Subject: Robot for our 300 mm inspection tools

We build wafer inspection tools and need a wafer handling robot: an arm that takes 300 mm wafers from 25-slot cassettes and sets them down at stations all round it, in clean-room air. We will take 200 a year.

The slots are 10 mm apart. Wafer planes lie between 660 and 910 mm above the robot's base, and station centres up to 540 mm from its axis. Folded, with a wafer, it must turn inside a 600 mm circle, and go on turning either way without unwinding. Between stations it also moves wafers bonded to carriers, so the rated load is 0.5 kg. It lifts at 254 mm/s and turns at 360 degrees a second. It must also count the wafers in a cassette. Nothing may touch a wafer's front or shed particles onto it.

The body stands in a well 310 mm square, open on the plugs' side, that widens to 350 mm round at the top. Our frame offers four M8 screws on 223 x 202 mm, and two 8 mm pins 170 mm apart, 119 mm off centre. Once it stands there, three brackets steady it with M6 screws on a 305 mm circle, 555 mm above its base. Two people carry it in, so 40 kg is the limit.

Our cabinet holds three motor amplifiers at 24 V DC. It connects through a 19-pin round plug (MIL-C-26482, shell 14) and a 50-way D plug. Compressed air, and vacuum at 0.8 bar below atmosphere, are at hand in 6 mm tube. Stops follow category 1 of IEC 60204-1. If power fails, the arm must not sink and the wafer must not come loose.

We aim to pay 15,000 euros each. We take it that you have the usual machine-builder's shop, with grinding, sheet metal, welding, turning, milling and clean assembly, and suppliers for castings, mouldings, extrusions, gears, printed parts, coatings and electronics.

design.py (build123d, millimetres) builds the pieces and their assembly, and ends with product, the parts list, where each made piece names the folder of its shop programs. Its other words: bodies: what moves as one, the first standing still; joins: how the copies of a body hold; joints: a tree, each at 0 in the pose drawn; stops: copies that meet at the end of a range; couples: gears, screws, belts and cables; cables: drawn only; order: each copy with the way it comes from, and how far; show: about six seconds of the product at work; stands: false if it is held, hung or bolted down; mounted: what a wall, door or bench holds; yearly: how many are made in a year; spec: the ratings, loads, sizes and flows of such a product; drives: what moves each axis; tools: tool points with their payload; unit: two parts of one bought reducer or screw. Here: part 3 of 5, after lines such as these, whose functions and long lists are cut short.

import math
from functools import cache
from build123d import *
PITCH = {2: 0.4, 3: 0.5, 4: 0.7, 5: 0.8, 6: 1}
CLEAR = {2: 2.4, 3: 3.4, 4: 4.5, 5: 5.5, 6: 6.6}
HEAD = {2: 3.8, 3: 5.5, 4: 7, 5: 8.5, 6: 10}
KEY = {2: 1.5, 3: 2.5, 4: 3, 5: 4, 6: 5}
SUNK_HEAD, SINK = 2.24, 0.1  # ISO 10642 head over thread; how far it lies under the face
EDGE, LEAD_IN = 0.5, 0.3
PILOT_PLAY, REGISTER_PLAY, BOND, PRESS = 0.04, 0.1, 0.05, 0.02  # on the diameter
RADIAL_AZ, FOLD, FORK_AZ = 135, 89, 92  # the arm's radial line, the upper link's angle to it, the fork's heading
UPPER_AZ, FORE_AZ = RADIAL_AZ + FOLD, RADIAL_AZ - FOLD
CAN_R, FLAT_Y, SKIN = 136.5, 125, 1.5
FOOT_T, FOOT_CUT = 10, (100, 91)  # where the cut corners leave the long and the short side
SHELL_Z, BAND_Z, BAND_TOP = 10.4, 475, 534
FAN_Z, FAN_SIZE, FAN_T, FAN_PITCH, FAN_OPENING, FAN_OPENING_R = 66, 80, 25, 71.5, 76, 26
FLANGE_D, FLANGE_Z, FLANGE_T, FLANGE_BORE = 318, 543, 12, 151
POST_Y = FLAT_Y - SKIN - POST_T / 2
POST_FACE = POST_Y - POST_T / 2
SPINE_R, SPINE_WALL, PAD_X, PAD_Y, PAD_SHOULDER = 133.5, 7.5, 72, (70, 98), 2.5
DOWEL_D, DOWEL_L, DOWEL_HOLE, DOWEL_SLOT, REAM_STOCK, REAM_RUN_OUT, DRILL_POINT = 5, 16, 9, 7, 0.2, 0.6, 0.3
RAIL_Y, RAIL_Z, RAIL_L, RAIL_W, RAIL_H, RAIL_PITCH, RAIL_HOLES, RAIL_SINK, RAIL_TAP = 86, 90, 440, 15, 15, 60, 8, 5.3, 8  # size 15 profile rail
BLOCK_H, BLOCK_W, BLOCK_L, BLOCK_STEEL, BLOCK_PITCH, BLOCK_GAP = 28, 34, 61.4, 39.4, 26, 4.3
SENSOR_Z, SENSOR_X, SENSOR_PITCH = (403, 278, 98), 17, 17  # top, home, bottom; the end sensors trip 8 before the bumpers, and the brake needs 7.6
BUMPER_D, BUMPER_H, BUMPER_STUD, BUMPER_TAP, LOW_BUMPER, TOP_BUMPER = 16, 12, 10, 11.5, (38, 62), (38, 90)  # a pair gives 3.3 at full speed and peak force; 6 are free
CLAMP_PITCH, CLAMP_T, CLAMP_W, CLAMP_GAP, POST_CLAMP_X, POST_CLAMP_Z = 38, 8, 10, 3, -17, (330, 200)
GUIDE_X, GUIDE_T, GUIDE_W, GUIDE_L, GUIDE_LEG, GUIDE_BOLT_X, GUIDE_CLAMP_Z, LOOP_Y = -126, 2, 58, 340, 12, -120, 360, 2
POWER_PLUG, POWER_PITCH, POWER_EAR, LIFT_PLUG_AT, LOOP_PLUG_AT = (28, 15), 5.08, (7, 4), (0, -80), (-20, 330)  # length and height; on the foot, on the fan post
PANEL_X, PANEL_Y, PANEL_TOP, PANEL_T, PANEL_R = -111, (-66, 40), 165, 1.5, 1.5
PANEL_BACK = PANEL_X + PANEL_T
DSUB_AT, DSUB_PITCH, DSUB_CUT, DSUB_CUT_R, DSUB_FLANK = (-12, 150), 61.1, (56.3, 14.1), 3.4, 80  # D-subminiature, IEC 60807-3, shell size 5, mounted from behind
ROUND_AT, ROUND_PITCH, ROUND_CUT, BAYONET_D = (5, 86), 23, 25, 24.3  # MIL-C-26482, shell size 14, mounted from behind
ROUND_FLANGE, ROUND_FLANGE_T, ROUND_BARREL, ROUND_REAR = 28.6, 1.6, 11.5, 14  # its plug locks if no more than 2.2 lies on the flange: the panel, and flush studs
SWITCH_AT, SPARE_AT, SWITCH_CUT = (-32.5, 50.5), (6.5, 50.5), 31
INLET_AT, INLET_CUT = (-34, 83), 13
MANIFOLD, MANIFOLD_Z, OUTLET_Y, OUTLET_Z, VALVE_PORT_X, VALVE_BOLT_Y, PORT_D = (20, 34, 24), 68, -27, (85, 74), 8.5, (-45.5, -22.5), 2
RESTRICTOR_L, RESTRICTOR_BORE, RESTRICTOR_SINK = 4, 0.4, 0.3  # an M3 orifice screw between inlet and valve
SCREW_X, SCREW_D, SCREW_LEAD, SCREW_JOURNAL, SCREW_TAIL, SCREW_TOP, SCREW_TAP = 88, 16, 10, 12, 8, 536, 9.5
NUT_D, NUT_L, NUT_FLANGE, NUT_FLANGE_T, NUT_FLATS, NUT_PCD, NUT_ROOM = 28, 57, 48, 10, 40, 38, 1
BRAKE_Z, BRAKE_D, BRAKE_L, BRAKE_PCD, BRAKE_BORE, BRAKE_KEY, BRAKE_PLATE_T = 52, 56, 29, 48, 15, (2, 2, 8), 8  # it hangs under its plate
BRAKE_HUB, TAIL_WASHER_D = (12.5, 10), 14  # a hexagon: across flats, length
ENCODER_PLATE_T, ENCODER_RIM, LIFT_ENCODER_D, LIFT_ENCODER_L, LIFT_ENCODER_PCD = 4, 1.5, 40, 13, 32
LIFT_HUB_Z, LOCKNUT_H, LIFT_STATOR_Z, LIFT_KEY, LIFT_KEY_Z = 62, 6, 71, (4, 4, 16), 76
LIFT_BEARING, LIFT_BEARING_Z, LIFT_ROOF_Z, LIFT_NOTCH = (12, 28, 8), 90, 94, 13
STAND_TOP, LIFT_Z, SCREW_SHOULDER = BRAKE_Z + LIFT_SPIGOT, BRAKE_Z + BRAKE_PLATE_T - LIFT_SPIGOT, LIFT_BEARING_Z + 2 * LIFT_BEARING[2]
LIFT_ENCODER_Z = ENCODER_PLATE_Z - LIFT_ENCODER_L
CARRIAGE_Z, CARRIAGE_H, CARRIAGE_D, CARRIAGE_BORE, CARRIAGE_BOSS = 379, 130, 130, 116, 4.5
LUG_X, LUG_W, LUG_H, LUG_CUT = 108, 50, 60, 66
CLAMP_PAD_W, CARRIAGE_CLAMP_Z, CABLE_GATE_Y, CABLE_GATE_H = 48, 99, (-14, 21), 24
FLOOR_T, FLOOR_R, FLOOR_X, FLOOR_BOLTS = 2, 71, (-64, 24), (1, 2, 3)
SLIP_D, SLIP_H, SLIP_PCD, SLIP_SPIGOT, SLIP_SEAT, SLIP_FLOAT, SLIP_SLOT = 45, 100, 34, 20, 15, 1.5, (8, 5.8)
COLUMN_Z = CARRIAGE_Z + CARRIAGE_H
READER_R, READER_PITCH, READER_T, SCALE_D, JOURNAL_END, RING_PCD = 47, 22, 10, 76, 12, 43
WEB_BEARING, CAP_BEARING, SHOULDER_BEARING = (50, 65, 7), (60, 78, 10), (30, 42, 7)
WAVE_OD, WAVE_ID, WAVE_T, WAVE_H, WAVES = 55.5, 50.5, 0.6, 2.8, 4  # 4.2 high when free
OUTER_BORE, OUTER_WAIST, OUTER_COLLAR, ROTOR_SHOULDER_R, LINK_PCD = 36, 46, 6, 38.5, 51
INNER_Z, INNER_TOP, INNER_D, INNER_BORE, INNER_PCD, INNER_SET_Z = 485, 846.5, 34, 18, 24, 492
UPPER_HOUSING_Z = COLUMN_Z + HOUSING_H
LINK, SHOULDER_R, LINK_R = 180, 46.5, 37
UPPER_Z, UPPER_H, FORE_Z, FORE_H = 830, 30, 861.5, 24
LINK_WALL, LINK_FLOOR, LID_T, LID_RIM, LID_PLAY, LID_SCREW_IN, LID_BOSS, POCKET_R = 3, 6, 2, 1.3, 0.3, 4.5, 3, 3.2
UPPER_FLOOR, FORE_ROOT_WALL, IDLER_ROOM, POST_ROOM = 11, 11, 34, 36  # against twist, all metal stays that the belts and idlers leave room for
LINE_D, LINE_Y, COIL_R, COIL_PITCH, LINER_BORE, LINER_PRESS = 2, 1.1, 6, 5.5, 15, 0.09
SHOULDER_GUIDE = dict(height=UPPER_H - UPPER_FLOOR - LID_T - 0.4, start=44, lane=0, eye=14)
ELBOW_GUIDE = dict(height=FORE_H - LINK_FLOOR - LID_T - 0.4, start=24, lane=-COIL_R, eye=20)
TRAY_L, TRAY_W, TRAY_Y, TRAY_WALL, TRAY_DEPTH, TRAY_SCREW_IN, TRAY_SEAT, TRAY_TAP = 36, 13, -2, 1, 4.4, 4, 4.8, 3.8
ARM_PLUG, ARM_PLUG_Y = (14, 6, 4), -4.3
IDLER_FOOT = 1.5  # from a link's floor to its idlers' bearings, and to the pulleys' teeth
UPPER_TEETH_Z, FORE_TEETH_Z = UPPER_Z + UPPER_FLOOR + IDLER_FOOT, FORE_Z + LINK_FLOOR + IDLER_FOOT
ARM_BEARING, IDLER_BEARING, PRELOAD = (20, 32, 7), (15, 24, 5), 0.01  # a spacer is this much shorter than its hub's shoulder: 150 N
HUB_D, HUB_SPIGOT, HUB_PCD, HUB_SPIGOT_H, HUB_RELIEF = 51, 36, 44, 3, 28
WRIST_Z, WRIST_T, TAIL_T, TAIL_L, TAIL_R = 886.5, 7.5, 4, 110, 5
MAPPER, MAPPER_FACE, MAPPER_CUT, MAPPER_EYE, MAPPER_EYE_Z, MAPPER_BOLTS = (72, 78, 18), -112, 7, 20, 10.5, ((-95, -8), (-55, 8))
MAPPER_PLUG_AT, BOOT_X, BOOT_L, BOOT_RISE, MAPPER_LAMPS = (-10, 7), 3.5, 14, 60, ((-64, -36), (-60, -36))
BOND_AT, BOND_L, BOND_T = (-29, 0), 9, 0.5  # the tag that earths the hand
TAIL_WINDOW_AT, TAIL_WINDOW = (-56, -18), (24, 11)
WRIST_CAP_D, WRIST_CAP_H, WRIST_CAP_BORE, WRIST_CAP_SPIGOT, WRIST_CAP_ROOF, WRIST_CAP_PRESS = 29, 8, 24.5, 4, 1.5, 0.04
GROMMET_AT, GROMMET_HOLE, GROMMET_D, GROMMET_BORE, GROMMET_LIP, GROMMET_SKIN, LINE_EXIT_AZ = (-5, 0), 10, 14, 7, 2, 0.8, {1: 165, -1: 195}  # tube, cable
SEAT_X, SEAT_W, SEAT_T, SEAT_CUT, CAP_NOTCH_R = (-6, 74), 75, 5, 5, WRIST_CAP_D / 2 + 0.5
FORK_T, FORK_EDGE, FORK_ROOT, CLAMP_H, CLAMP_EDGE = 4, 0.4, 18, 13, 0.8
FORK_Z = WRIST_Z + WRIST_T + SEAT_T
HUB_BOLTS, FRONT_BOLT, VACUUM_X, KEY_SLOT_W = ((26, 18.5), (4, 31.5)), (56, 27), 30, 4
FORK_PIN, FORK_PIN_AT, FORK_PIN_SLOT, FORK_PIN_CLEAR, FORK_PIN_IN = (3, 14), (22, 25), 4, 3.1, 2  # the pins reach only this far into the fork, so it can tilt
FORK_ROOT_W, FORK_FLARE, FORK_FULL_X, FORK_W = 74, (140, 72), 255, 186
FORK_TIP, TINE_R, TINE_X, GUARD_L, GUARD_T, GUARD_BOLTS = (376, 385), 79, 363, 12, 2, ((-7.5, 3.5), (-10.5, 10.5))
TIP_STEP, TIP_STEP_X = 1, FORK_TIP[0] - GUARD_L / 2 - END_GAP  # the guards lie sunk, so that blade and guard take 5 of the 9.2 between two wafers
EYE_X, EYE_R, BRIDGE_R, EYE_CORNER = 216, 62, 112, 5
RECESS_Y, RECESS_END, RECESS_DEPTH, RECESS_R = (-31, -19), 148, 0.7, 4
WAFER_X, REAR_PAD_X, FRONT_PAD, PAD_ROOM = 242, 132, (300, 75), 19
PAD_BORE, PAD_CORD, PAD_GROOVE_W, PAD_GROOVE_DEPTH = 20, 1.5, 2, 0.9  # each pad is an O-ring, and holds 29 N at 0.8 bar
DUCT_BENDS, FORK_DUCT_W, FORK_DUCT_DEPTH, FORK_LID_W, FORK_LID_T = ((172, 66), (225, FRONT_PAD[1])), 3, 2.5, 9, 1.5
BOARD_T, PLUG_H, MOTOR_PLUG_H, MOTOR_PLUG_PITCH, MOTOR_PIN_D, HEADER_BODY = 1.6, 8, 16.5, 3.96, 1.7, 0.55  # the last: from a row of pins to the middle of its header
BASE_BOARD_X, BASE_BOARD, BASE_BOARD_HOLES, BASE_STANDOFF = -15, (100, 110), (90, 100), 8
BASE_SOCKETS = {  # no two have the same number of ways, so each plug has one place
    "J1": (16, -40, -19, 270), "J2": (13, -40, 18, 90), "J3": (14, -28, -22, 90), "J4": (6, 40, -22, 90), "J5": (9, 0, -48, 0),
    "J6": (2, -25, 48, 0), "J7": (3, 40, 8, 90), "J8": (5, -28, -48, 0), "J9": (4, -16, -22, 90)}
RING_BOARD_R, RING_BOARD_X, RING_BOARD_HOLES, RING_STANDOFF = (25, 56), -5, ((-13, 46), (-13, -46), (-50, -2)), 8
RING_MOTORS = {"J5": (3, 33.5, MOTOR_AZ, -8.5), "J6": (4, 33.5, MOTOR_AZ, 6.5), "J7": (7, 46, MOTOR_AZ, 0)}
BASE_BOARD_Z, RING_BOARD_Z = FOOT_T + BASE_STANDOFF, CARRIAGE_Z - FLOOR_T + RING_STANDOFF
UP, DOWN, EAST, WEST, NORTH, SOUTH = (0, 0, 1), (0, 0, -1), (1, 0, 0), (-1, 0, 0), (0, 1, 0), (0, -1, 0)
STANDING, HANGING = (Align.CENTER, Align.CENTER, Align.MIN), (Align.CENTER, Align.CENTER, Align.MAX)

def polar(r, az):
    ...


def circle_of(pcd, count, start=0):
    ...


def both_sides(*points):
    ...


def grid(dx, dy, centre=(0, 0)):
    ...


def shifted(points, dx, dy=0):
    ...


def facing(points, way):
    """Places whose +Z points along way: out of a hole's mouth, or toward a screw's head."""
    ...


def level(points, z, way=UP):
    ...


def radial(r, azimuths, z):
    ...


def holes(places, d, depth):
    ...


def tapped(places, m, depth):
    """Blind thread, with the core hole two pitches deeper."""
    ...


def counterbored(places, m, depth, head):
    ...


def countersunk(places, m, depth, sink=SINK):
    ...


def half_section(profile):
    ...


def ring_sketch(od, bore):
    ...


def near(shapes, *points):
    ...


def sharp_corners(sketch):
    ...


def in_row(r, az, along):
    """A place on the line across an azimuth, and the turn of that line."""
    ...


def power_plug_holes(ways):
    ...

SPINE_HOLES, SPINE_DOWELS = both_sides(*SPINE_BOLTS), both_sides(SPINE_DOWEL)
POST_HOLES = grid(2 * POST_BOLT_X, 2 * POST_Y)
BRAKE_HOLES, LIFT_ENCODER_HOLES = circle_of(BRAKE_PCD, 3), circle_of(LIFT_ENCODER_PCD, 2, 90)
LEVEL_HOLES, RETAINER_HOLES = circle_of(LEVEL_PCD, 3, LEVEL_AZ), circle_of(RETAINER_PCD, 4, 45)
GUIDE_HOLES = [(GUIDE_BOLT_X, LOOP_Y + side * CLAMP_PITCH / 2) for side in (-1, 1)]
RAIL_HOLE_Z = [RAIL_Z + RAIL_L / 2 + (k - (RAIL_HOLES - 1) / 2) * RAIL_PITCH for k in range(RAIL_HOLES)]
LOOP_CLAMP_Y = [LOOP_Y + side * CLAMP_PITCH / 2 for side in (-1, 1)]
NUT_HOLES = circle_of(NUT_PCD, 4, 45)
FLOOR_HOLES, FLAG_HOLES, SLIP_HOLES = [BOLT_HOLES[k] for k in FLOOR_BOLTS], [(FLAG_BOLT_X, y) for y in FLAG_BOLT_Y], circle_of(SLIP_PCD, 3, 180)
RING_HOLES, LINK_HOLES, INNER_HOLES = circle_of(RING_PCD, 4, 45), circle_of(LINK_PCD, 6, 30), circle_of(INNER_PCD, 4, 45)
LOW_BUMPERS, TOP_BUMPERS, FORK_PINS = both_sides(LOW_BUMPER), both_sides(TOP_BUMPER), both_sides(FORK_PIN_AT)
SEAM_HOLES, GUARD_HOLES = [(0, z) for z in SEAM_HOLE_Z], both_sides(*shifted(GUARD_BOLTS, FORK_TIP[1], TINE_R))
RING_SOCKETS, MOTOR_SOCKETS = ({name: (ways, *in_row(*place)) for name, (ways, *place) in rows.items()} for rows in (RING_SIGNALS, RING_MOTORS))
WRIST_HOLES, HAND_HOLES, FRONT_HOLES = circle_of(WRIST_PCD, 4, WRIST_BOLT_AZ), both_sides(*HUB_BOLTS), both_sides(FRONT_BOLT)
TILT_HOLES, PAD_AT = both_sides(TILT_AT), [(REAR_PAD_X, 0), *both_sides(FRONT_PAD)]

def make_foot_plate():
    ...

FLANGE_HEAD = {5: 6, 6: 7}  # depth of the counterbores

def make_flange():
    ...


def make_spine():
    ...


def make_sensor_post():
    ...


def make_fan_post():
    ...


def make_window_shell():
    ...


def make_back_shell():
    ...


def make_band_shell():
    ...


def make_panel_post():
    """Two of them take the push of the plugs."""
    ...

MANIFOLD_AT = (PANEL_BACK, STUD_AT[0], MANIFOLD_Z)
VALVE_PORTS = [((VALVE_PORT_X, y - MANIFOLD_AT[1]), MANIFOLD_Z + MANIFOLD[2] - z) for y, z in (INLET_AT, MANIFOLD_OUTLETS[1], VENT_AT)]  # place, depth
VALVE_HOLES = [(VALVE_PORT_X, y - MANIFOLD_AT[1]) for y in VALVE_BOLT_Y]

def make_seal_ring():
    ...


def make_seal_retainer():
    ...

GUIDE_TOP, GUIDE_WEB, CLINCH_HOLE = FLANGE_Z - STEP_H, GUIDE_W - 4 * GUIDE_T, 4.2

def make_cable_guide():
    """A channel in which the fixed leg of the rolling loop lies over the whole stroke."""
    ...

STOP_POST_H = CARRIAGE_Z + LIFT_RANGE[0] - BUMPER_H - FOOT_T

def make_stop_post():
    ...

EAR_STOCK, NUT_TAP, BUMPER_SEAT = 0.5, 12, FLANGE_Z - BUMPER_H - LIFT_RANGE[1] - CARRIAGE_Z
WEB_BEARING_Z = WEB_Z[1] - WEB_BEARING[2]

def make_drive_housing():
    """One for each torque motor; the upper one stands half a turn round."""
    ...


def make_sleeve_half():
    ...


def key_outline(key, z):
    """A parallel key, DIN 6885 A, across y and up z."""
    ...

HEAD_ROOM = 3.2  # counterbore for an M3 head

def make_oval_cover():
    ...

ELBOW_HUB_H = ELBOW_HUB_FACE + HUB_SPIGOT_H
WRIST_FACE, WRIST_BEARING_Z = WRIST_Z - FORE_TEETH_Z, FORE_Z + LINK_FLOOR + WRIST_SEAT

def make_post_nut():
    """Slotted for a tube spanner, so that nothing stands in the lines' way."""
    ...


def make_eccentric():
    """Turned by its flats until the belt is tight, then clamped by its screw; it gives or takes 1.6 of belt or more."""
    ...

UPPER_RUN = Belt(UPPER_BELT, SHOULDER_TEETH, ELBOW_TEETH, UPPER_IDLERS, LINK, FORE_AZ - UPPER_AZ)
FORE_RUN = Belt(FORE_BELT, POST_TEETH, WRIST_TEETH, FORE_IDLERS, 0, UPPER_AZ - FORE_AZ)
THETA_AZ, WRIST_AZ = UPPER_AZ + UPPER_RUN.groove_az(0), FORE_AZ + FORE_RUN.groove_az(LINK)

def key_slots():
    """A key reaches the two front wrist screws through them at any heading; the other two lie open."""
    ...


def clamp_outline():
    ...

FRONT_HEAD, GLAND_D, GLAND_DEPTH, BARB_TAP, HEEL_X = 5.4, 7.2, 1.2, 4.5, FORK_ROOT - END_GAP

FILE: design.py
def make_fork_clamp():
    with BuildPart() as clamp:
        extrude(clamp_outline(), amount=CLAMP_H, dir=UP)
        chamfer(clamp.edges().group_by(Axis.Z)[-1], CLAMP_EDGE)
        with Locations((HEEL_X, 0, 0)):  # the clamp stands on this heel, behind the fork's root
            Box(SEAT_X[1], 2 * SEAT_W, FORK_T, align=(Align.MIN, Align.CENTER, Align.MIN), mode=Mode.SUBTRACT)
        counterbored(level(HAND_HOLES, CLAMP_H), 3, CLAMP_H, HEAD_ROOM)
        counterbored(level(FRONT_HOLES, CLAMP_H), 3, CLAMP_H, FRONT_HEAD)
        extrude(key_slots(), amount=CLAMP_H, dir=UP, mode=Mode.SUBTRACT)
        holes(level(TILT_HOLES, CLAMP_H), CLEAR[4], CLAMP_H)  # a key reaches the tilt screws
        holes(level([(VACUUM_X, 0)], CLAMP_H), 3, BARB_TAP)
        holes(level([(VACUUM_X, 0)], CLAMP_H), 3 - PITCH[3], CLAMP_H)
        holes(level([(VACUUM_X, 0)], FORK_T, DOWN), GLAND_D, GLAND_DEPTH)  # for the O-ring
    return clamp.part


def fork_outline():
    with BuildSketch() as fork:
        with BuildLine():
            Polyline((FORK_ROOT, 0), (FORK_ROOT, FORK_ROOT_W / 2), (SEAT_X[1], FORK_ROOT_W / 2))
            ThreePointArc((SEAT_X[1], FORK_ROOT_W / 2), FORK_FLARE, (FORK_FULL_X, FORK_W / 2))
            Polyline((FORK_FULL_X, FORK_W / 2), (FORK_TIP[0], FORK_W / 2), (FORK_TIP[1], TINE_R), (TINE_X, TINE_R))
            CenterArc((TINE_X, 0), TINE_R, 90, 90)
            mirror(about=Plane.XZ)
        make_face()
        fillet(near(fork.vertices(), *both_sides((SEAT_X[1], FORK_ROOT_W / 2))), 6)
        with BuildSketch(mode=Mode.SUBTRACT) as eye:
            with Locations((EYE_X + EYE_R, 0)):
                SlotCenterToCenter(2 * EYE_R, 2 * EYE_R)
            with Locations((TINE_X, 0)):
                Circle(BRIDGE_R, mode=Mode.SUBTRACT)
            fillet(sharp_corners(eye.sketch_local), EYE_CORNER)
    return fork.sketch


FORK_DUCTS = [[(VACUUM_X, 0), PAD_AT[0]], *[[(x, side * y) for x, y in (PAD_AT[0], *DUCT_BENDS, FRONT_PAD)] for side in (1, -1)]]


def duct_outline(width, pads=False):
    """The vacuum's way from the clamp to the three pads."""
    with BuildSketch() as duct:
        for line in FORK_DUCTS:
            for a, b in zip(line, line[1:]):
                with Locations(Location(((a[0] + b[0]) / 2, (a[1] + b[1]) / 2), math.degrees(math.atan2(b[1] - a[1], b[0] - a[0])))):
                    SlotCenterToCenter(math.dist(a, b), width)
        if pads:
            with Locations(*PAD_AT):
                Circle((width + PAD_ROOM) / 2)
            fillet([v for v in sharp_corners(duct.sketch_local) if min(math.dist((v.X, v.Y), pad) for pad in PAD_AT) < PAD_BORE], 1)
    return duct.sketch


def recess_outline():
    with BuildSketch() as recess:
        with Locations(((SEAT_X[1] + RECESS_END) / 2, sum(RECESS_Y) / 2)):
            RectangleRounded(RECESS_END - SEAT_X[1], RECESS_Y[1] - RECESS_Y[0], RECESS_R)
    return recess.sketch


def pin_slot():
    """The fork is located by two pins, one in a hole and one in this slot."""
    with BuildSketch() as slot:
        with Locations(FORK_PINS[1]):
            SlotOverall(FORK_PIN_SLOT, FORK_PIN[0], rotation=90)
    return slot.sketch


FORK_HOLES = [p for p in HAND_HOLES + FRONT_HOLES if p[0] > FORK_ROOT]


def make_fork():
    with BuildPart() as fork:
        extrude(fork_outline(), amount=FORK_T, dir=UP)
        chamfer(fork.edges().group_by(Axis.Z)[0] + fork.edges().group_by(Axis.Z)[-1], FORK_EDGE)
        with Locations((TIP_STEP_X, 0, FORK_T)):
            Box(2 * GUARD_L, FORK_W, TIP_STEP, align=(Align.MIN, Align.CENTER, Align.MAX), mode=Mode.SUBTRACT)
        extrude(recess_outline(), amount=RECESS_DEPTH, dir=UP, mode=Mode.SUBTRACT)
        extrude(Plane.XY.offset(FORK_T) * duct_outline(FORK_LID_W, True), amount=FORK_LID_T, dir=DOWN, mode=Mode.SUBTRACT)
        extrude(Plane.XY.offset(FORK_T) * duct_outline(FORK_DUCT_W), amount=FORK_DUCT_DEPTH, dir=DOWN, mode=Mode.SUBTRACT)
        holes(level(FORK_HOLES, FORK_T), CLEAR[3], FORK_T)
        holes(level(FORK_PINS[:1], FORK_T), FORK_PIN[0], FORK_T)
        extrude(pin_slot(), amount=FORK_T, dir=UP, mode=Mode.SUBTRACT)
        extrude(key_slots(), amount=FORK_T, dir=UP, mode=Mode.SUBTRACT)
        countersunk(level(GUARD_HOLES, 0, DOWN), 2, FORK_T, 0)
    return fork.part


def make_fork_lid():
    with BuildPart() as lid:
        extrude(duct_outline(FORK_LID_W - 2 * LID_PLAY, True), amount=FORK_LID_T, dir=UP)
        holes(level([(VACUUM_X, 0), *PAD_AT], FORK_LID_T), PORT_D, FORK_LID_T)
        with BuildSketch(Plane.XY.offset(FORK_LID_T)):  # the pads' grooves
            with Locations(*PAD_AT):
                add(ring_sketch(PAD_BORE + 2 * PAD_GROOVE_W, PAD_BORE))
        extrude(amount=-PAD_GROOVE_DEPTH, mode=Mode.SUBTRACT)
    return lid.part


GUARD_OUTLINE = [(0, 0), (FORK_TIP[0] - FORK_TIP[1], FORK_W / 2 - TINE_R), (FORK_TIP[0] - FORK_TIP[1] - GUARD_L / 2, FORK_W / 2 - TINE_R), (-GUARD_L, 0)]


def make_tip_guard():
    """Keeps the wafer's edge; the same plate, turned over, serves the other tine. Its screws are set to 0.04 N m, 100 N each."""
    with BuildPart() as guard:
        with BuildSketch():
            Polygon(*GUARD_OUTLINE, align=None)
        extrude(amount=GUARD_T)
        holes(level(GUARD_BOLTS, GUARD_T), 2, GUARD_T)
    return guard.part


# ---------------------------------------------------------------- boards


def make_interface_board():
    with BuildPart() as board:
        with BuildSketch():
            RectangleRounded(*BASE_BOARD, 3)
        extrude(amount=BOARD_T)
        holes(level(grid(*BASE_BOARD_HOLES), BOARD_T), 3.2, BOARD_T)
    return board.part


def make_encoder_board():
    with BuildPart() as board:
        with BuildSketch():
            add(ring_sketch(2 * RING_BOARD_R[1], 2 * RING_BOARD_R[0]))
            with Locations((RING_BOARD_X, 0)):
                Rectangle(CARRIAGE_D, CARRIAGE_D, align=(Align.MIN, Align.CENTER), mode=Mode.SUBTRACT)
        extrude(amount=BOARD_T)
        holes(level(RING_BOARD_HOLES, BOARD_T), 3.2, BOARD_T)
        for ways, r, az, along in RING_MOTORS.values():
            holes(level([in_row(r - HEADER_BODY, az, along + (k - (ways - 1) / 2) * MOTOR_PLUG_PITCH)[:2] for k in range(ways)], BOARD_T), MOTOR_PIN_D, BOARD_T)
    return board.part


# ---------------------------------------------------------------- bought parts


def socket_screw(profile, top, key, depth):
    with BuildPart() as screw:
        revolve(half_section(profile), Axis.Z)
        with BuildSketch(Plane.XY.offset(top)):
            RegularPolygon(key / 2, 6, major_radius=False)
        extrude(amount=-depth, mode=Mode.SUBTRACT)
    return screw.part


def shank(m, length):
    return [(0, -length), (m / 2, -length, 0.12 * m)]


@cache
def make_cap_screw(m, length):  # ISO 4762
    return socket_screw([*shank(m, length), (m / 2, 0), (HEAD[m] / 2, 0), (HEAD[m] / 2, m, 0.1 * m), (0, m)], m, KEY[m], 0.55 * m)


@cache
def make_sunk_screw(m, length):  # ISO 10642
    return socket_screw([*shank(m, length), (m / 2, (1 - SUNK_HEAD) * m / 2), (SUNK_HEAD * m / 2, 0), (0, 0)], 0, 0.64 * m, 0.44 * m)


@cache
def make_button_screw(m, length):  # ISO 7380
    return socket_screw([*shank(m, length), (m / 2, 0), (0.95 * m, 0), (0.95 * m, 0.08 * m), (0.86 * m, 0.22 * m), (0.65 * m, 0.42 * m), (0.39 * m, 0.55 * m), (0, 0.55 * m)], 0.55 * m, 0.64 * m, 0.33 * m)


@cache
def make_set_screw(m, length):  # ISO 4026
    return socket_screw([*shank(m, length), (m / 2, 0), (0, 0)], 0, m / 2, 0.4 * length)


def make_restrictor():
    with BuildPart() as restrictor:
        add(make_set_screw(3, RESTRICTOR_L))
        holes(level([(0, 0)], 0), RESTRICTOR_BORE, RESTRICTOR_L)
    return restrictor.part


@cache
def make_pin(d, length):  # ISO 2338, ISO 8734
    with BuildPart() as pin:
        revolve(half_section([(0, 0), (d / 2, 0, d / 10), (d / 2, length, d / 10), (0, length)]), Axis.Z)
    return pin.part


@cache
def make_tube(od, bore, length):
    with BuildPart() as tube:
        extrude(ring_sketch(od, bore), amount=length)
    return tube.part


@cache
def make_stud(m, length):
    with BuildPart() as stud:
        revolve(half_section([(0, 0), (m / 2, 0), (m / 2, length, 0.12 * m), (0, length)]), Axis.Z)
    return stud.part


@cache
def make_hexagon(flats, height, bore, depth, stud=0):
    """A nut, or a standoff with a stud below it."""
    with BuildPart() as hexagon:
        with BuildSketch():
            RegularPolygon(flats / 2, 6, major_radius=False)
        extrude(amount=height)
        if stud:
            Cylinder(bore / 2, stud, align=HANGING)
        holes(level([(0, 0)], height), bore, depth)
    return hexagon.part


@cache
def make_clinch_nut():
    with BuildPart() as nut:
        revolve(half_section([(1.5, -0.9), (CLINCH_HOLE / 2, -0.9), (CLINCH_HOLE / 2, 0), (3.15, 0), (3.15, 1.5), (1.5, 1.5)]), Axis.Z)
    return nut.part


@cache
def make_wave_spring():
    rise = (WAVE_H - WAVE_T) / 2
    rims = [Edge.make_spline([(*polar(d / 2, az), rise + rise * math.cos(math.radians(WAVES * az))) for az in range(0, 360, 5)], periodic=True) for d in (WAVE_ID, WAVE_OD)]
    with BuildPart() as spring:
        extrude(Face.make_surface_from_curves(*rims), amount=WAVE_T, dir=UP)
    return spring.part


@cache
def make_key(width, height, length, edge):  # DIN 6885 A
    with BuildPart() as key:
        with BuildSketch():
            SlotOverall(length, width)
        extrude(amount=height)
        chamfer(key.faces().sort_by(Axis.Z)[0].edges() + key.faces().sort_by(Axis.Z)[-1].edges(), edge)
    return key.part


@cache
def make_inner_ring(bore, od, width):
    land = (bore + 0.32 * (od - bore)) / 2
    with BuildPart() as ring:
        revolve(half_section([(bore / 2, 0, LEAD_IN), (land, 0), (land, width), (bore / 2, width, LEAD_IN)]), Axis.Z)
    return ring.part


@cache
def make_outer_ring(bore, od, width):
    """With the shields over the balls."""
    shield, land = (bore + 0.32 * (od - bore)) / 2 + 0.2, (bore + 0.7 * (od - bore)) / 2
    with BuildPart() as ring:
        revolve(half_section([(shield, 0.3), (land, 0.3), (land, 0), (od / 2, 0, LEAD_IN), (od / 2, width, LEAD_IN), (land, width), (land, width - 0.3), (shield, width - 0.3)]), Axis.Z)
    return ring.part


@cache
def make_stator(od, stack, gap_d, slots, **_):
    with BuildPart() as stator:
        extrude(ring_sketch(od, gap_d), amount=stack)
        with PolarLocations(gap_d / 2, slots):
            Box(2.4, 1.2, stack, align=STANDING, mode=Mode.SUBTRACT)
    return stator.part


@cache
def make_windings(od, stack, overhang, gap_d, rim, slots, **_):
    outer, inner = od / 2 - rim, gap_d / 2 + 1.3
    with BuildPart() as windings:
        for z, way in ((0, -1), (stack, 1)):
            revolve(half_section([(inner, z), (outer, z), (outer, z + way * overhang, 0.3 * overhang), (inner, z + way * overhang, 0.3 * overhang)]), Axis.Z)
            with Locations((0, 0, z + way * overhang)):
                with PolarLocations((outer + inner) / 2, slots, 180 / slots):
                    Box(outer - inner + 2, 1, 1.5 * overhang, mode=Mode.SUBTRACT)
    return windings.part


@cache
def make_rotor(stack, gap_d, bore, poles, **_):
    outer = gap_d / 2 - 0.6
    with BuildPart() as rotor:
        revolve(half_section([(bore / 2, -2, LEAD_IN), (outer, -2), (outer, stack + 2), (bore / 2, stack + 2, LEAD_IN)]), Axis.Z)
        with Locations((0, 0, stack / 2)):
            with PolarLocations(outer, poles):
                Box(outer - bore / 2, 0.5, stack + 4, mode=Mode.SUBTRACT)
    return rotor.part


def rail_section(play=0):
    w, n, h = RAIL_W / 2 + play, 5.5 + play, RAIL_H
    half = [(-play, w), (0.45 * h, w), (0.58 * h, n), (0.68 * h, n), (0.8 * h, w), (0.95 * h + play, w), (h + play, w - 0.05 * h)]
    with BuildSketch() as section:
        Polygon(*[(-x, y) for x, y in half], *[(-x, -y) for x, y in half[::-1]], align=None)
    return section.sketch


@cache
def make_rail():
    with BuildPart() as rail:
        extrude(rail_section(), amount=RAIL_L, dir=UP)
        places = facing([(-RAIL_H, 0, z - RAIL_Z) for z in RAIL_HOLE_Z], WEST)
        holes(places, CLEAR[4], RAIL_H)
        holes(places, 7.5, RAIL_SINK)
    return rail.part


@cache
def make_rail_block():
    with BuildPart() as block:
        with Locations((-BLOCK_GAP, 0, 0)):
            Box(BLOCK_H - BLOCK_GAP, BLOCK_W, BLOCK_STEEL, align=(Align.MAX, Align.CENTER, Align.CENTER))
            Box(BLOCK_H - BLOCK_GAP - 1.2, BLOCK_W - 1, BLOCK_L, align=(Align.MAX, Align.CENTER, Align.CENTER))
        extrude(rail_section(0.05), amount=BLOCK_L, both=True, mode=Mode.SUBTRACT)
        holes(facing([(-BLOCK_H, y, z) for y, z in grid(BLOCK_PITCH, BLOCK_PITCH)], WEST), 4, 5)
    return block.part


LIFT_KEY_X, BRAKE_KEY_X, BRAKE_KEY_Z, SCREW_END = SCREW_JOURNAL / 2 - 2.5, SCREW_TAIL / 2 - 1.2, BRAKE_Z - BRAKE_HUB[1] / 2, LIFT_ENCODER_Z + 1


def make_ball_screw():  # its ends are machined to order; the ball track is drawn plain
    tail, journal = SCREW_TAIL / 2, SCREW_JOURNAL / 2
    with BuildPart() as screw:
        revolve(half_section([(0, SCREW_END), (tail, SCREW_END, EDGE), (tail, BRAKE_Z), (journal, BRAKE_Z, EDGE), (journal, SCREW_SHOULDER), (SCREW_D / 2, SCREW_SHOULDER),
                              (SCREW_D / 2, SCREW_TOP, 1), (0, SCREW_TOP)]), Axis.Z)
        for key, x, z in ((LIFT_KEY, LIFT_KEY_X, LIFT_KEY_Z), (BRAKE_KEY, BRAKE_KEY_X, BRAKE_KEY_Z)):
            extrude(Plane.YZ.offset(x) * key_outline(key, z), amount=key[1], dir=EAST, mode=Mode.SUBTRACT)
        tapped(level([(0, 0)], SCREW_END, DOWN), 4, SCREW_TAP)
    return screw.part


def make_ball_nut():
    with BuildPart() as nut:
        Cylinder(NUT_FLANGE / 2, NUT_FLANGE_T, align=HANGING)
        Box(NUT_FLATS, NUT_FLANGE, NUT_FLANGE_T, align=HANGING, mode=Mode.INTERSECT)
        Cylinder(NUT_D / 2, NUT_L - NUT_FLANGE_T, align=STANDING)
        chamfer(nut.edges().group_by(Axis.Z)[-1], EDGE)
        holes(level([(0, 0)], -NUT_FLANGE_T, DOWN), SCREW_D + 0.1, NUT_L)
        holes(level(NUT_HOLES + both_sides((0, NUT_PCD / 2)), 0), CLEAR[5], NUT_FLANGE_T)
    return nut.part


BRAKE_DISC, BRAKE_ARMATURE, BRAKE_GAP, BRAKE_SLEEVE, BRAKE_WIRE, BRAKE_LEADS = (40.5, 5), 3, 0.15, 5.5, 1.3, (25.25, 42.75)
BRAKE_COIL, BRAKE_SLEEVES = BRAKE_DISC[1] + BRAKE_ARMATURE + BRAKE_GAP, circle_of(BRAKE_PCD, 3, 90)
BRAKE_LEAD_Z = BRAKE_COIL + 0.3 * (BRAKE_L - BRAKE_COIL)


def make_brake_body():
    """The brake's parts stand on its mounting face; the leads leave at -y."""
    with BuildPart() as brake:
        revolve(half_section([(BRAKE_BORE / 2, BRAKE_COIL), (BRAKE_D / 2, BRAKE_COIL), (BRAKE_D / 2, BRAKE_L, 0.01 * BRAKE_D), (BRAKE_BORE / 2, BRAKE_L)]), Axis.Z)
        holes(level([(0, 0)], BRAKE_L), 0.72 * BRAKE_PCD, 0.8)
        with Locations(*BRAKE_SLEEVES):
            Cylinder(BRAKE_SLEEVE / 2, BRAKE_COIL, align=STANDING)
        holes(level(BRAKE_SLEEVES, BRAKE_L), 3.2, BRAKE_L)
        with Locations((0, -BRAKE_D / 2, BRAKE_LEAD_Z)):
            Box(2 * BRAKE_WIRE + 1, 6, BRAKE_WIRE + 1, mode=Mode.SUBTRACT)
    return brake.part


def make_brake_armature():
    with BuildPart() as armature:
        extrude(Plane.XY.offset(BRAKE_DISC[1]) * ring_sketch(BRAKE_D - 1, BRAKE_BORE), amount=BRAKE_ARMATURE)
        holes(level(BRAKE_SLEEVES, BRAKE_COIL), BRAKE_SLEEVE + 0.4, BRAKE_COIL)
    return armature.part


def make_brake_hub():
    with BuildPart() as hub:
        add(make_hexagon(*BRAKE_HUB, SCREW_TAIL, BRAKE_HUB[1]))
        Box(BRAKE_KEY[0], SCREW_TAIL / 2 + 1, BRAKE_HUB[1], align=(Align.CENTER, Align.MIN, Align.MIN), mode=Mode.SUBTRACT)
    return hub.part


def make_brake_disc():
    """Slides on the hub, so that it runs free of both faces when the armature draws back."""
    with BuildPart() as disc:
        with BuildSketch():
            Circle(BRAKE_DISC[0] / 2)
            RegularPolygon((BRAKE_HUB[0] + PILOT_PLAY) / 2, 6, major_radius=False, mode=Mode.SUBTRACT)
        extrude(amount=BRAKE_DISC[1])
    return disc.part


def make_brake_leads():
    with BuildPart() as leads:
        with Locations(*facing([(side * 0.55 * BRAKE_WIRE, -BRAKE_LEADS[0], BRAKE_LEAD_Z) for side in (-1, 1)], SOUTH)):
            Cylinder(BRAKE_WIRE / 2, BRAKE_LEADS[1] - BRAKE_LEADS[0], align=STANDING)
    return leads.part


def make_lift_encoder_case():
    with BuildPart() as case:
        revolve(half_section([(7.3, 0), (LIFT_ENCODER_D / 2, 0, EDGE), (LIFT_ENCODER_D / 2, LIFT_ENCODER_L), (13.2, LIFT_ENCODER_L), (13.2, 6), (7.3, 6)]), Axis.Z)
        holes(level(LIFT_ENCODER_HOLES, LIFT_ENCODER_L), CLEAR[3], LIFT_ENCODER_L)
    return case.part


def make_lift_encoder_disc():
    bore = SCREW_TAIL / 2
    with BuildPart() as disc:
        revolve(half_section([(bore, 0), (7, 0), (7, 6.5), (12.8, 6.5), (12.8, 8), (7, 8), (7, LIFT_ENCODER_L), (bore, LIFT_ENCODER_L)]), Axis.Z)
    return disc.part


RING_FLOOR = 4


@cache
def make_encoder_ring():
    """Its hub also keeps the web bearing's inner ring on the shaft."""
    journal, low, nose = WEB_BEARING[0] / 2, JOURNAL_END - RING_FLOOR, WEB_BEARING_Z - EDGE
    with BuildPart() as ring:
        revolve(half_section([(OUTER_BORE / 2, low), (journal + 2, low, EDGE), (journal + 2, JOURNAL_END), (SCALE_D / 2, JOURNAL_END), (SCALE_D / 2, JOURNAL_END + 5), (journal + 2, JOURNAL_END + 5),
                              (journal + 2, nose), (journal, nose, LEAD_IN), (journal, JOURNAL_END, LEAD_IN / 3), (OUTER_BORE / 2, JOURNAL_END)]), Axis.Z)
        holes(level(RING_HOLES, JOURNAL_END), CLEAR[3], RING_FLOOR)
    return ring.part


@cache
def make_encoder_head():
    with BuildPart() as head:
        with BuildSketch():
            with Locations((SCALE_D / 2 + 0.8, 0)):
                RectangleRounded(14, 30, 1.5, align=(Align.MIN, Align.CENTER))
        extrude(amount=-READER_T)
        holes(level(both_sides((READER_R, READER_PITCH / 2)), 0), CLEAR[3], READER_T)
    return head.part


SLIP_DRUM = (12, 10, 90)  # radius and ends of the rotor's drum, which carries the body


def make_slip_ring_body():  # its bearings, brushes and vacuum passage are not drawn
    r, low, high = SLIP_DRUM
    with BuildPart() as body:
        revolve(half_section([(0, 0), (SLIP_D / 2, 0, EDGE), (SLIP_D / 2, SLIP_H, 1), (10.05, SLIP_H), (10.05, high), (r + 0.05, high), (r + 0.05, low), (0, low)]), Axis.Z)
        holes(level(SLIP_HOLES, 0, DOWN), 3, 7)
    return body.part


SLIP_Z, SLIP_TOP = CARRIAGE_Z + SLIP_FLOAT, INNER_Z + SLIP_SEAT - 1


def make_slip_ring_rotor():
    collar, top, spigot = INNER_Z - SLIP_Z, SLIP_TOP - SLIP_Z, (SLIP_SPIGOT - PILOT_PLAY) / 2
    r, low, high = SLIP_DRUM
    with BuildPart() as rotor:
        revolve(half_section([(0, low + 0.05), (r, low + 0.05), (r, high - 0.05), (10, high - 0.05), (10, SLIP_H + 0.5), (15, SLIP_H + 0.5), (15, collar), (spigot, collar),
                              (spigot, top, EDGE), (0, top)]), Axis.Z)
    return rotor.part


@cache
def make_bumper():
    with BuildPart() as bumper:
        revolve(half_section([*shank(4, BUMPER_STUD), (2, 0), (BUMPER_D / 2, 0), (BUMPER_D / 2, BUMPER_H, 1), (0, BUMPER_H)]), Axis.Z)
    return bumper.part


@cache
def make_slot_sensor():
    with BuildPart() as sensor:
        Box(SENSOR_PITCH + 8, 7, 4, align=STANDING)
        with Locations((-4, 0, 0), (4, 0, 0)):
            Box(3, 7, 16, align=STANDING)
        holes(level([(-SENSOR_PITCH / 2, 0), (SENSOR_PITCH / 2, 0)], 4), CLEAR[3], 4)
    return sensor.part


@cache
def make_cable_clamp():
    with BuildPart() as clamp:
        with BuildSketch():
            RectangleRounded(CLAMP_PITCH + 9, CLAMP_W, 3)
        extrude(amount=CLAMP_T)
        Box(CLAMP_PITCH - 7, CLAMP_W, CLAMP_GAP, align=STANDING, mode=Mode.SUBTRACT)
        holes(level([(-CLAMP_PITCH / 2, 0), (CLAMP_PITCH / 2, 0)], CLAMP_T), CLEAR[3], CLAMP_T)
    return clamp.part


def make_fan_frame():
    with BuildPart() as frame:
        with BuildSketch(Plane.XY, Plane.XY.offset(FAN_T - 4)):
            RectangleRounded(FAN_SIZE, FAN_SIZE, 3.5)
        extrude(amount=4)
        Cylinder(FAN_SIZE / 2 - 0.2, FAN_T, align=STANDING)
        with Locations(*grid(FAN_PITCH, FAN_PITCH)):
            Cylinder(4, FAN_T, align=STANDING)
        Cylinder(38.2, FAN_T, align=STANDING, mode=Mode.SUBTRACT)
        Cylinder(17.5, 3, align=STANDING)
        with PolarLocations(28, 4, 45):
            Box(22, 4, 3, align=STANDING)
        holes(level(grid(FAN_PITCH, FAN_PITCH), FAN_T), 4.3, FAN_T)
    return frame.part


def make_fan_rotor():
    with BuildPart() as rotor:
        with Locations((0, 0, 3)):
            Cylinder(17, FAN_T - 3.5, align=STANDING)
        with Locations((0, 0, 14)):
            with PolarLocations(26, 7):
                Box(20, 22, 1.2, rotation=(42, 0, 0))
    return rotor.part


def d_outline(width, height):
    with BuildSketch() as outline:
        Trapezoid(width, height, DSUB_FLANK, rotation=180)
        fillet(outline.vertices(), 2.5)
    return outline.sketch


def make_d_shell():
    """Panel parts: z = 0 is the panel's back, +z is toward the window."""
    with BuildPart() as shell:
        with BuildSketch():
            RectangleRounded(67, 15.4, 1)
        extrude(amount=-3)
        extrude(d_outline(53.4, 11.6), amount=6, dir=UP)
        extrude(d_outline(52.4, 10.6), amount=6, both=True, mode=Mode.SUBTRACT)
        holes(level([(-DSUB_PITCH / 2, 0), (DSUB_PITCH / 2, 0)], 0), 3, 3)
    return shell.part


def make_d_insert():
    with BuildPart() as insert:
        extrude(Plane.XY.offset(6) * d_outline(52.4, 10.6), amount=18, dir=DOWN)
        holes(level([((k - (count - 1) / 2) * 2.77, row * 2.84) for row, count in ((1, 17), (0, 16), (-1, 17)) for k in range(count)], 6), 1.1, 4)
    return insert.part


ROUND_PINS = [(0, 0), *circle_of(6.6, 6), *circle_of(13.2, 12, 15)]


def make_round_shell():
    with BuildPart() as shell:
        with BuildSketch():
            RectangleRounded(ROUND_FLANGE, ROUND_FLANGE, 3)
        extrude(amount=-ROUND_FLANGE_T)
        with Locations((0, 0, -ROUND_REAR)):
            Cylinder(11.1, ROUND_REAR + ROUND_BARREL, align=STANDING)
        with Locations(*radial(BAYONET_D / 2, (90, 210, 330), ROUND_BARREL - 3)):
            Cylinder(1, 2, align=HANGING)
        holes(level([(0, 0)], ROUND_BARREL), 19.6, ROUND_REAR + ROUND_BARREL)
        holes(level([(0, 0)], -1), 20.6, 2)
        holes(level(grid(ROUND_PITCH, ROUND_PITCH), 0), 3.1, ROUND_FLANGE_T)
    return shell.part


def make_round_insert():
    with BuildPart() as insert:
        with Locations((0, 0, -ROUND_REAR)):
            Cylinder(9.8, ROUND_REAR + 3, align=STANDING)
        with Locations((0, 0, -1)):
            Cylinder(10.3, 2, align=HANGING)
        with Locations(*level(ROUND_PINS, 3)):
            Cylinder(0.6, 7, align=STANDING)
    return insert.part


@cache
def make_lamp():
    with BuildPart() as lamp:
        revolve(half_section([(0, -11), (2.4, -11, EDGE), (2.4, -3), (2.9, 0), (2.4, 0), (2.4, PANEL_T), (3, PANEL_T), (3, PANEL_T + 0.6), (2, PANEL_T + 2.2), (0, PANEL_T + 3)]), Axis.Z)
    return lamp.part


SWITCH_FRONT, SWITCH_DEPTH = PANEL_T + 12, 26


def make_vacuum_switch():
    with BuildPart() as switch:
        with BuildSketch(Plane.XY.offset(PANEL_T)):
            RectangleRounded(SWITCH_CUT + 1.5, SWITCH_CUT + 1.5, 2)
        extrude(amount=SWITCH_FRONT - PANEL_T)
        chamfer(switch.edges().group_by(Axis.Z)[-1], 0.8)
        with Locations((0, 0, PANEL_T)):
            Box(SWITCH_CUT - 0.3, SWITCH_CUT - 0.3, SWITCH_DEPTH + PANEL_T, align=HANGING)
        with Locations((0, 0, SWITCH_FRONT)):  # display
            Box(24, 10, 0.4, align=HANGING, mode=Mode.SUBTRACT)
        with Locations(*level(grid(17.5, 19), SWITCH_FRONT)):  # keys
            Box(5, 5, 0.8, align=STANDING)
        with BuildSketch(Plane.YZ):  # two catches behind the panel
            Polygon((SWITCH_CUT / 2 + 0.5, 0), (-SWITCH_CUT / 2 - 0.5, 0), (0.2 - SWITCH_CUT / 2, -5), (SWITCH_CUT / 2 - 0.2, -5), align=None)
        extrude(amount=4, both=True)
    return switch.part


def make_inlet_fitting():
    with BuildPart() as fitting:
        revolve(half_section([(1.25, -4), (2.5, -4, EDGE), (2.5, 0), (5.5, 0), (5.5, 11, EDGE), (4.2, 11), (4.2, 12), (5.2, 12), (5.2, 13.2), (3, 13.2), (3, 2), (1.25, 2)]), Axis.Z)
    return fitting.part


def make_barb():
    with BuildPart() as barb:
        add(make_hexagon(7, 3, 5, 0.1, 4))
        Cylinder(1.2, 8, align=STANDING)
        holes(level([(0, 0)], 8), 1.4, 12)
    return barb.part


def elbow_fitting(m, d, length, bore, branch):
    """A body on a thread, with a side outlet toward +x near its end."""
    with BuildPart() as fitting:
        revolve(half_section([*shank(m, m - 0.5), (m / 2, 0), (d / 2, 0), (d / 2, length, EDGE), (0, length)]), Axis.Z)
        with Locations(*facing([(0, 0, length - d / 2)], EAST)):
            Cylinder(bore, branch, align=STANDING)
            Cylinder(bore / 2, branch, align=STANDING, mode=Mode.SUBTRACT)
        holes(level([(0, 0)], length - d / 2), bore, length + m)
    return fitting.part


FILTER, FORK_BARB = (5, 10, 20, 2.5, 10), (3, 6, 6.5, 1.5, 8)  # thread, body, length, bore, branch
VALVE_H = 20


def make_filter():
    return elbow_fitting(*FILTER)


def make_fork_barb():
    return elbow_fitting(*FORK_BARB)


def make_valve():
    """At rest, as drawn, it joins the inlet to the fork; with current it joins the fork to the vent."""
    (x, y0), (_, y1) = VALVE_HOLES
    with BuildPart() as valve:
        with Locations((x, (y0 + y1) / 2, 0)):
            Box(10, y1 - y0 + 6, 6, align=STANDING)
            Box(10, y1 - y0 - 6, VALVE_H, align=STANDING)
        holes(level(VALVE_HOLES, 6), CLEAR[2], 6)
        holes(level([place for place, _ in VALVE_PORTS], 0, DOWN), PORT_D, 4)
        with Locations((x, (VALVE_PORTS[0][0][1] + VALVE_PORTS[1][0][1]) / 2, 2)):
            Box(PORT_D, OUTLET_Y - INLET_AT[0], 2, align=STANDING, mode=Mode.SUBTRACT)
    return valve.part


@cache
def make_o_ring(bore, cord):
    with BuildPart() as ring:
        Torus((bore + cord) / 2, cord / 2)
    return ring.part

def make_grommet():
    """z = 0 is the top of the wrist cap. Its skin is pierced, and closes on the two lines."""
    lip, groove, bore, skin, under = GROMMET_D / 2, GROMMET_HOLE / 2, GROMMET_BORE / 2, GROMMET_LIP - GROMMET_SKIN, -WRIST_CAP_ROOF
    with BuildPart() as grommet:
        revolve(half_section([(0, skin), (bore, skin), (bore, under - GROMMET_LIP), (lip, under - GROMMET_LIP), (lip, under), (groove, under), (groove, 0), (lip, 0),
                              (lip, GROMMET_LIP), (0, GROMMET_LIP)]), Axis.Z)
        fillet(grommet.edges().filter_by(GeomType.CIRCLE).group_by(SortBy.RADIUS)[-1], 0.4 * GROMMET_LIP)
        holes(level(shifted([polar(COIL_R, az) for az in LINE_EXIT_AZ.values()], -GROMMET_AT[0]), GROMMET_LIP), LINE_D, GROMMET_SKIN)
    return grommet.part


def make_earth_tag():
    with BuildPart() as tag:
        extrude(ring_sketch(8, 4.3), amount=0.8)
        with Locations((0, -8.5, 0)):
            Box(4, 11, 0.8, align=STANDING)
        with Locations((0, -11, 0)):
            Box(4, 6, 3.6, align=STANDING)
    return tag.part


@cache
def make_connector(ways):
    """A JST PH header with its keyed plug in it."""
    with BuildPart() as connector:
        Box(2 * ways + 1.9, 4.5, 6, align=STANDING)
        Box(2 * ways + 1, 3.6, PLUG_H, align=STANDING)
    return connector.part


@cache
def make_motor_connector(ways):
    """A JST VH header with its keyed plug in it."""
    with BuildPart() as connector:
        Box(MOTOR_PLUG_PITCH * ways, 8.5, 9.5, align=STANDING)
        Box(MOTOR_PLUG_PITCH * ways - 0.2, 7, MOTOR_PLUG_H, align=STANDING)
    return connector.part


def make_power_plug(ways):
    """A coded plug in a socket with two ears; the wires run along x."""
    with BuildPart() as plug:
        Box(POWER_PLUG[0], ways * POWER_PITCH, POWER_PLUG[1], align=STANDING)
        Box(POWER_EAR[0] + 1, ways * POWER_PITCH + 2 * POWER_EAR[0], POWER_EAR[1], align=STANDING)
        holes(level(power_plug_holes(ways), POWER_EAR[1]), CLEAR[3], POWER_EAR[1])
    return plug.part


@cache
def make_arm_plug():
    """A keyed pair, mated."""
    with BuildPart() as plug:
        Box(*ARM_PLUG, align=STANDING)
    return plug.part


@cache
def make_tube_union():
    half = ARM_PLUG[0] / 2
    with BuildPart() as union:
        revolve(half_section([(0.6, -half), (ARM_PLUG[2] / 2, -half, LEAD_IN), (ARM_PLUG[2] / 2, half, LEAD_IN), (0.6, half)]), Axis.Z)
    return union.part


def make_bond_tag():
    with BuildPart() as tag:
        with BuildSketch():
            Circle(3.25)
            Rectangle(3, BOND_L, align=(Align.CENTER, Align.MIN))
            Circle(1.6, mode=Mode.SUBTRACT)
        extrude(amount=BOND_T)
    return tag.part


MAPPER_BACK = Vector(MAPPER_FACE + MAPPER[0], *MAPPER_PLUG_AT)
BOOT, BOOT_WAY = MAPPER_BACK + Vector(BOOT_X, 0, 0), Vector(1, 0, 0).rotate(Axis.Y, -BOOT_RISE)


def make_mapper_plug():
    with BuildPart() as plug:
        with Locations(*facing([MAPPER_BACK], EAST)):
            Cylinder(3, 2 * BOOT_X, align=STANDING)
        with Locations(*facing([BOOT], BOOT_WAY)):
            Cone(2.5, 2, BOOT_L, align=STANDING)
    return plug.part


def make_mapper():
    """Laser sensor that counts the wafers in a cassette; it looks along -x."""
    length, width, height = MAPPER
    with BuildPart() as mapper:
        with BuildSketch() as case:
            with Locations((MAPPER_FACE, 0)):
                Rectangle(length, width, align=(Align.MIN, Align.CENTER))
            chamfer(case.vertices().group_by(Axis.X)[0], MAPPER_CUT)
        extrude(amount=height)
        chamfer(mapper.edges().group_by(Axis.Z)[-1], 0.8)
        holes(facing([(MAPPER_FACE, k * MAPPER_EYE, MAPPER_EYE_Z) for k in (-1, 0, 1)], WEST), 12, 4)
        holes(facing([(MAPPER_FACE, k * MAPPER_EYE / 2 * 0.95, MAPPER_EYE_Z) for k in (-1, 1)], WEST), 4.5, 4)
        holes(level(MAPPER_BOLTS, 0, DOWN), 3, 6)
        with Locations(*level(MAPPER_LAMPS, height)):
            Cone(1.2, 0.7, 1, align=STANDING)
        with Locations(TAIL_WINDOW_AT):  # its service socket, in the plate's window
            Box(10, 8, 2.5, align=HANGING)
    return mapper.part


def make_mapper_lenses():
    with BuildPart() as lenses:
        for k, d in ((-1, 6), (0, 10), (1, 6)):
            with Locations(*facing([(MAPPER_FACE + 4, k * MAPPER_EYE, MAPPER_EYE_Z)], WEST)):
                Cone(d / 2, d / 4, d / 4, align=STANDING)
    return lenses.part


# ---------------------------------------------------------------- places

ELBOW = polar(LINK, UPPER_AZ)
WRIST = shifted([ELBOW], *polar(LINK, FORE_AZ))[0]


def at(z, az=0, xy=(0, 0)):
    return Pos(*xy, z) * Rot(0, 0, az)


def on_panel(y, z):
    return Location(Plane(origin=(PANEL_BACK, y, z), x_dir=SOUTH, z_dir=WEST))


def on_sensor_post(x, z):
    return Location(Plane(origin=(x, -POST_FACE, z), x_dir=EAST, z_dir=NORTH))


def inside(frames, places):
    return [frame * place for frame in frames for place in places]


LIFT_AXIS, BRAKE = Pos(SCREW_X, 0, 0), Location(Plane(origin=(SCREW_X, 0, BRAKE_Z), x_dir=NORTH, z_dir=DOWN))
THETA, UPPER, FORE, HAND = at(0, THETA_AZ), at(0, UPPER_AZ), at(0, FORE_AZ, ELBOW), at(0, FORK_AZ, WRIST)
ELBOW_POST, WRIST_POST, WRIST_PULLEY = at(0, UPPER_AZ, ELBOW), at(0, FORE_AZ, WRIST), at(0, WRIST_AZ, WRIST)
HOUSINGS, SHAFTS = [at(COLUMN_Z), at(UPPER_HOUSING_Z, 180)], [at(COLUMN_Z, THETA_AZ), at(UPPER_HOUSING_Z, UPPER_AZ)]
UNDERSIDES, LINK_TOPS = [UPPER * at(UPPER_Z), FORE * at(FORE_Z)], [UPPER * at(UPPER_Z + UPPER_H), FORE * at(FORE_Z + FORE_H)]
ECCENTRICS = [link * at(z - IDLER_FOOT, turn, idler) for link, z, run in ((UPPER, UPPER_TEETH_Z, UPPER_RUN), (FORE, FORE_TEETH_Z, FORE_RUN))
              for turn, idler in zip(run.turns, run.idlers)]
IDLERS = inside(ECCENTRICS, [at(IDLER_FOOT), at(IDLER_FOOT + IDLER_BEARING[2])])
ARM_BEARINGS = [at(UPPER_TEETH_Z, 0, ELBOW), at(UPPER_TEETH_Z + ELBOW_HUB_H - ARM_BEARING[2], 0, ELBOW),
                at(WRIST_BEARING_Z, 0, WRIST), at(WRIST_Z + HUB_SPIGOT_H - ARM_BEARING[2], 0, WRIST)]
LIFT_BEARINGS = [LIFT_AXIS * at(LIFT_BEARING_Z + k * LIFT_BEARING[2]) for k in (0, 1)]
SENSORS = [on_sensor_post(SENSOR_X, z) for z in SENSOR_Z]
CLAMPS = [*[on_sensor_post(POST_CLAMP_X, z) for z in POST_CLAMP_Z],
          Location(Plane(origin=(GUIDE_X, LOOP_Y, GUIDE_CLAMP_Z), x_dir=NORTH, z_dir=EAST)),
          Location(Plane(origin=(-CARRIAGE_D / 2, LOOP_Y, CARRIAGE_Z + CARRIAGE_CLAMP_Z), x_dir=NORTH, z_dir=WEST))]
FAN = Location(Plane(origin=(0, POST_FACE, FAN_Z), x_dir=EAST, z_dir=SOUTH))
MANIFOLD_BACK, MANIFOLD_TOP = PANEL_BACK + MANIFOLD[0], at(MANIFOLD_Z + MANIFOLD[2], 0, MANIFOLD_AT[:2])
FLANGE_TOP, NUT_Z, FLOOR_Z, FORK_TOP = FLANGE_Z + FLANGE_T, COLUMN_Z - LUG_H, CARRIAGE_Z - FLOOR_T, FORK_Z + FORK_T
MAPPER_SEAT, BOND_TAG, LIFT_PLUG = HAND * at(WRIST_Z + TAIL_T), HAND * at(WRIST_Z + WRIST_T, 0, BOND_AT), at(FOOT_T, 0, LIFT_PLUG_AT)
LOOP_PLUG = Location(Plane(origin=(LOOP_PLUG_AT[0], POST_FACE, LOOP_PLUG_AT[1]), x_dir=UP, z_dir=SOUTH))
WRIST_CAP, FLOORS = HAND * at(WRIST_Z + WRIST_T), (UPPER_FLOOR, LINK_FLOOR)
GUIDES = [(place * at(floor), guide) for place, floor, guide in zip(UNDERSIDES, FLOORS, (SHOULDER_GUIDE, ELBOW_GUIDE))]
TRAYS = [floor * Pos(guide["start"] + TRAY_L / 2, guide["lane"], guide["height"] - TRAY_DEPTH) for floor, guide in GUIDES]
SOCKETS = [(board, name, f"{kind} {ways}-way", at(z + BOARD_T, turn, (x + dx, y)))
           for board, kind, sockets, dx, z in (("Interface board", "Plug", BASE_SOCKETS, BASE_BOARD_X, BASE_BOARD_Z), ("Encoder board", "Plug", RING_SOCKETS, 0, RING_BOARD_Z),
                                               ("Encoder board", "Motor plug", MOTOR_SOCKETS, 0, RING_BOARD_Z))
           for name, (ways, x, y, turn) in sockets.items()]


def sockets_of(piece):
    return [place for _, _, kind, place in SOCKETS if kind == piece]


if __name__ == "__main__":
    cap, sunk, button = make_cap_screw, make_sunk_screw, make_button_screw
    band, sleeve, housing, oval = make_band_shell(), make_sleeve_half(), make_drive_housing(), make_oval_cover()
    panel_post, stop_post, eccentric, post_nut, guard = make_panel_post(), make_stop_post(), make_eccentric(), make_post_nut(), make_tip_guard()
    assembly = Compound(children=[
        make_foot_plate(),  # Foot plate-1
        at(FOOT_T) * make_spine(),  # Spine-1
        *[place * make_pin(DOWEL_D, DOWEL_L) for z in (FOOT_T, GUIDE_TOP) for place in level(SPINE_DOWELS, z - DOWEL_L / 2)],  # Dowel
        *[place * sunk(6, 20) for place in level(SPINE_HOLES, SINK, DOWN)],  # Spine foot screw
        *[at(RAIL_Z, 0, xy) * make_rail() for xy in both_sides((PAD_X, RAIL_Y))],  # Rail
        *[place * cap(4, 16) for place in facing([(PAD_X - RAIL_H + RAIL_SINK, side * RAIL_Y, z) for side in (1, -1) for z in RAIL_HOLE_Z], WEST)],  # Rail screw
        at(FOOT_T, 0, (0, -POST_Y)) * make_sensor_post(),  # Sensor post-1
        at(FOOT_T, 0, (0, POST_Y)) * make_fan_post(),  # Fan post-1
        *[place * sunk(5, 20) for place in level(POST_HOLES, SINK, DOWN)],  # Post foot screw
        *[place * make_slot_sensor() for place in SENSORS],  # Slot sensor
        *[place * cap(3, 10) for place in inside(SENSORS, level(circle_of(SENSOR_PITCH, 2), 4))],  # Sensor screw
        *[place * make_cable_clamp() for place in CLAMPS],  # Cable clamp
        *[place * cap(3, 12) for place in inside(CLAMPS, level(circle_of(CLAMP_PITCH, 2), CLAMP_T))],  # Cable clamp screw
        FAN * make_fan_frame(),  # Fan frame-1
        FAN * make_fan_rotor(),  # Fan rotor-1
        *[FAN * place * cap(4, 30) for place in level(grid(FAN_PITCH, FAN_PITCH), FAN_T)],  # Fan screw
        LOOP_PLUG * make_power_plug(7),  # Loop plug-1
        LIFT_PLUG * make_power_plug(3),  # Lift plug-1
        *[frame * place * cap(3, 8) for frame, ways in ((LOOP_PLUG, 7), (LIFT_PLUG, 3)) for place in level(power_plug_holes(ways), POWER_EAR[1])],  # Plug screw
        at(FLANGE_Z) * make_flange(),  # Flange-1
        *[place * cap(6, 30) for place in level(SPINE_HOLES, FLANGE_TOP - FLANGE_HEAD[6])],  # Spine head screw
        *[place * cap(5, 30) for place in level(POST_HOLES, FLANGE_TOP - FLANGE_HEAD[5])],  # Post head screw
        at(FLANGE_Z) * make_seal_ring(),  # Seal ring-1
        at(FLANGE_Z - SKIN) * make_seal_retainer(),  # Seal retainer-1
        *[place * button(3, 6) for place in level(RETAINER_HOLES, FLANGE_Z - SKIN, DOWN)],  # Seal retainer screw
        at(GUIDE_TOP) * make_cable_guide(),  # Cable guide-1
        *[place * make_clinch_nut() for place in facing([(GUIDE_X - GUIDE_T, y, GUIDE_CLAMP_Z) for y in LOOP_CLAMP_Y], WEST)],  # Guide nut
        *[place * cap(4, 8) for place in level(GUIDE_HOLES, GUIDE_TOP - GUIDE_T, DOWN)],  # Guide screw
        *[at(FOOT_T, 0, xy) * stop_post for xy in LOW_BUMPERS],  # Stop post
        *[place * sunk(4, 20) for place in level(LOW_BUMPERS, SINK, DOWN)],  # Stop post screw
        *[place * make_bumper() for place in level(LOW_BUMPERS, FOOT_T + STOP_POST_H) + level(TOP_BUMPERS, CARRIAGE_Z + BUMPER_SEAT)],  # Bumper
        at(SHELL_Z) * make_window_shell(),  # Window shell-1
        at(SHELL_Z) * make_back_shell(),  # Back shell-1
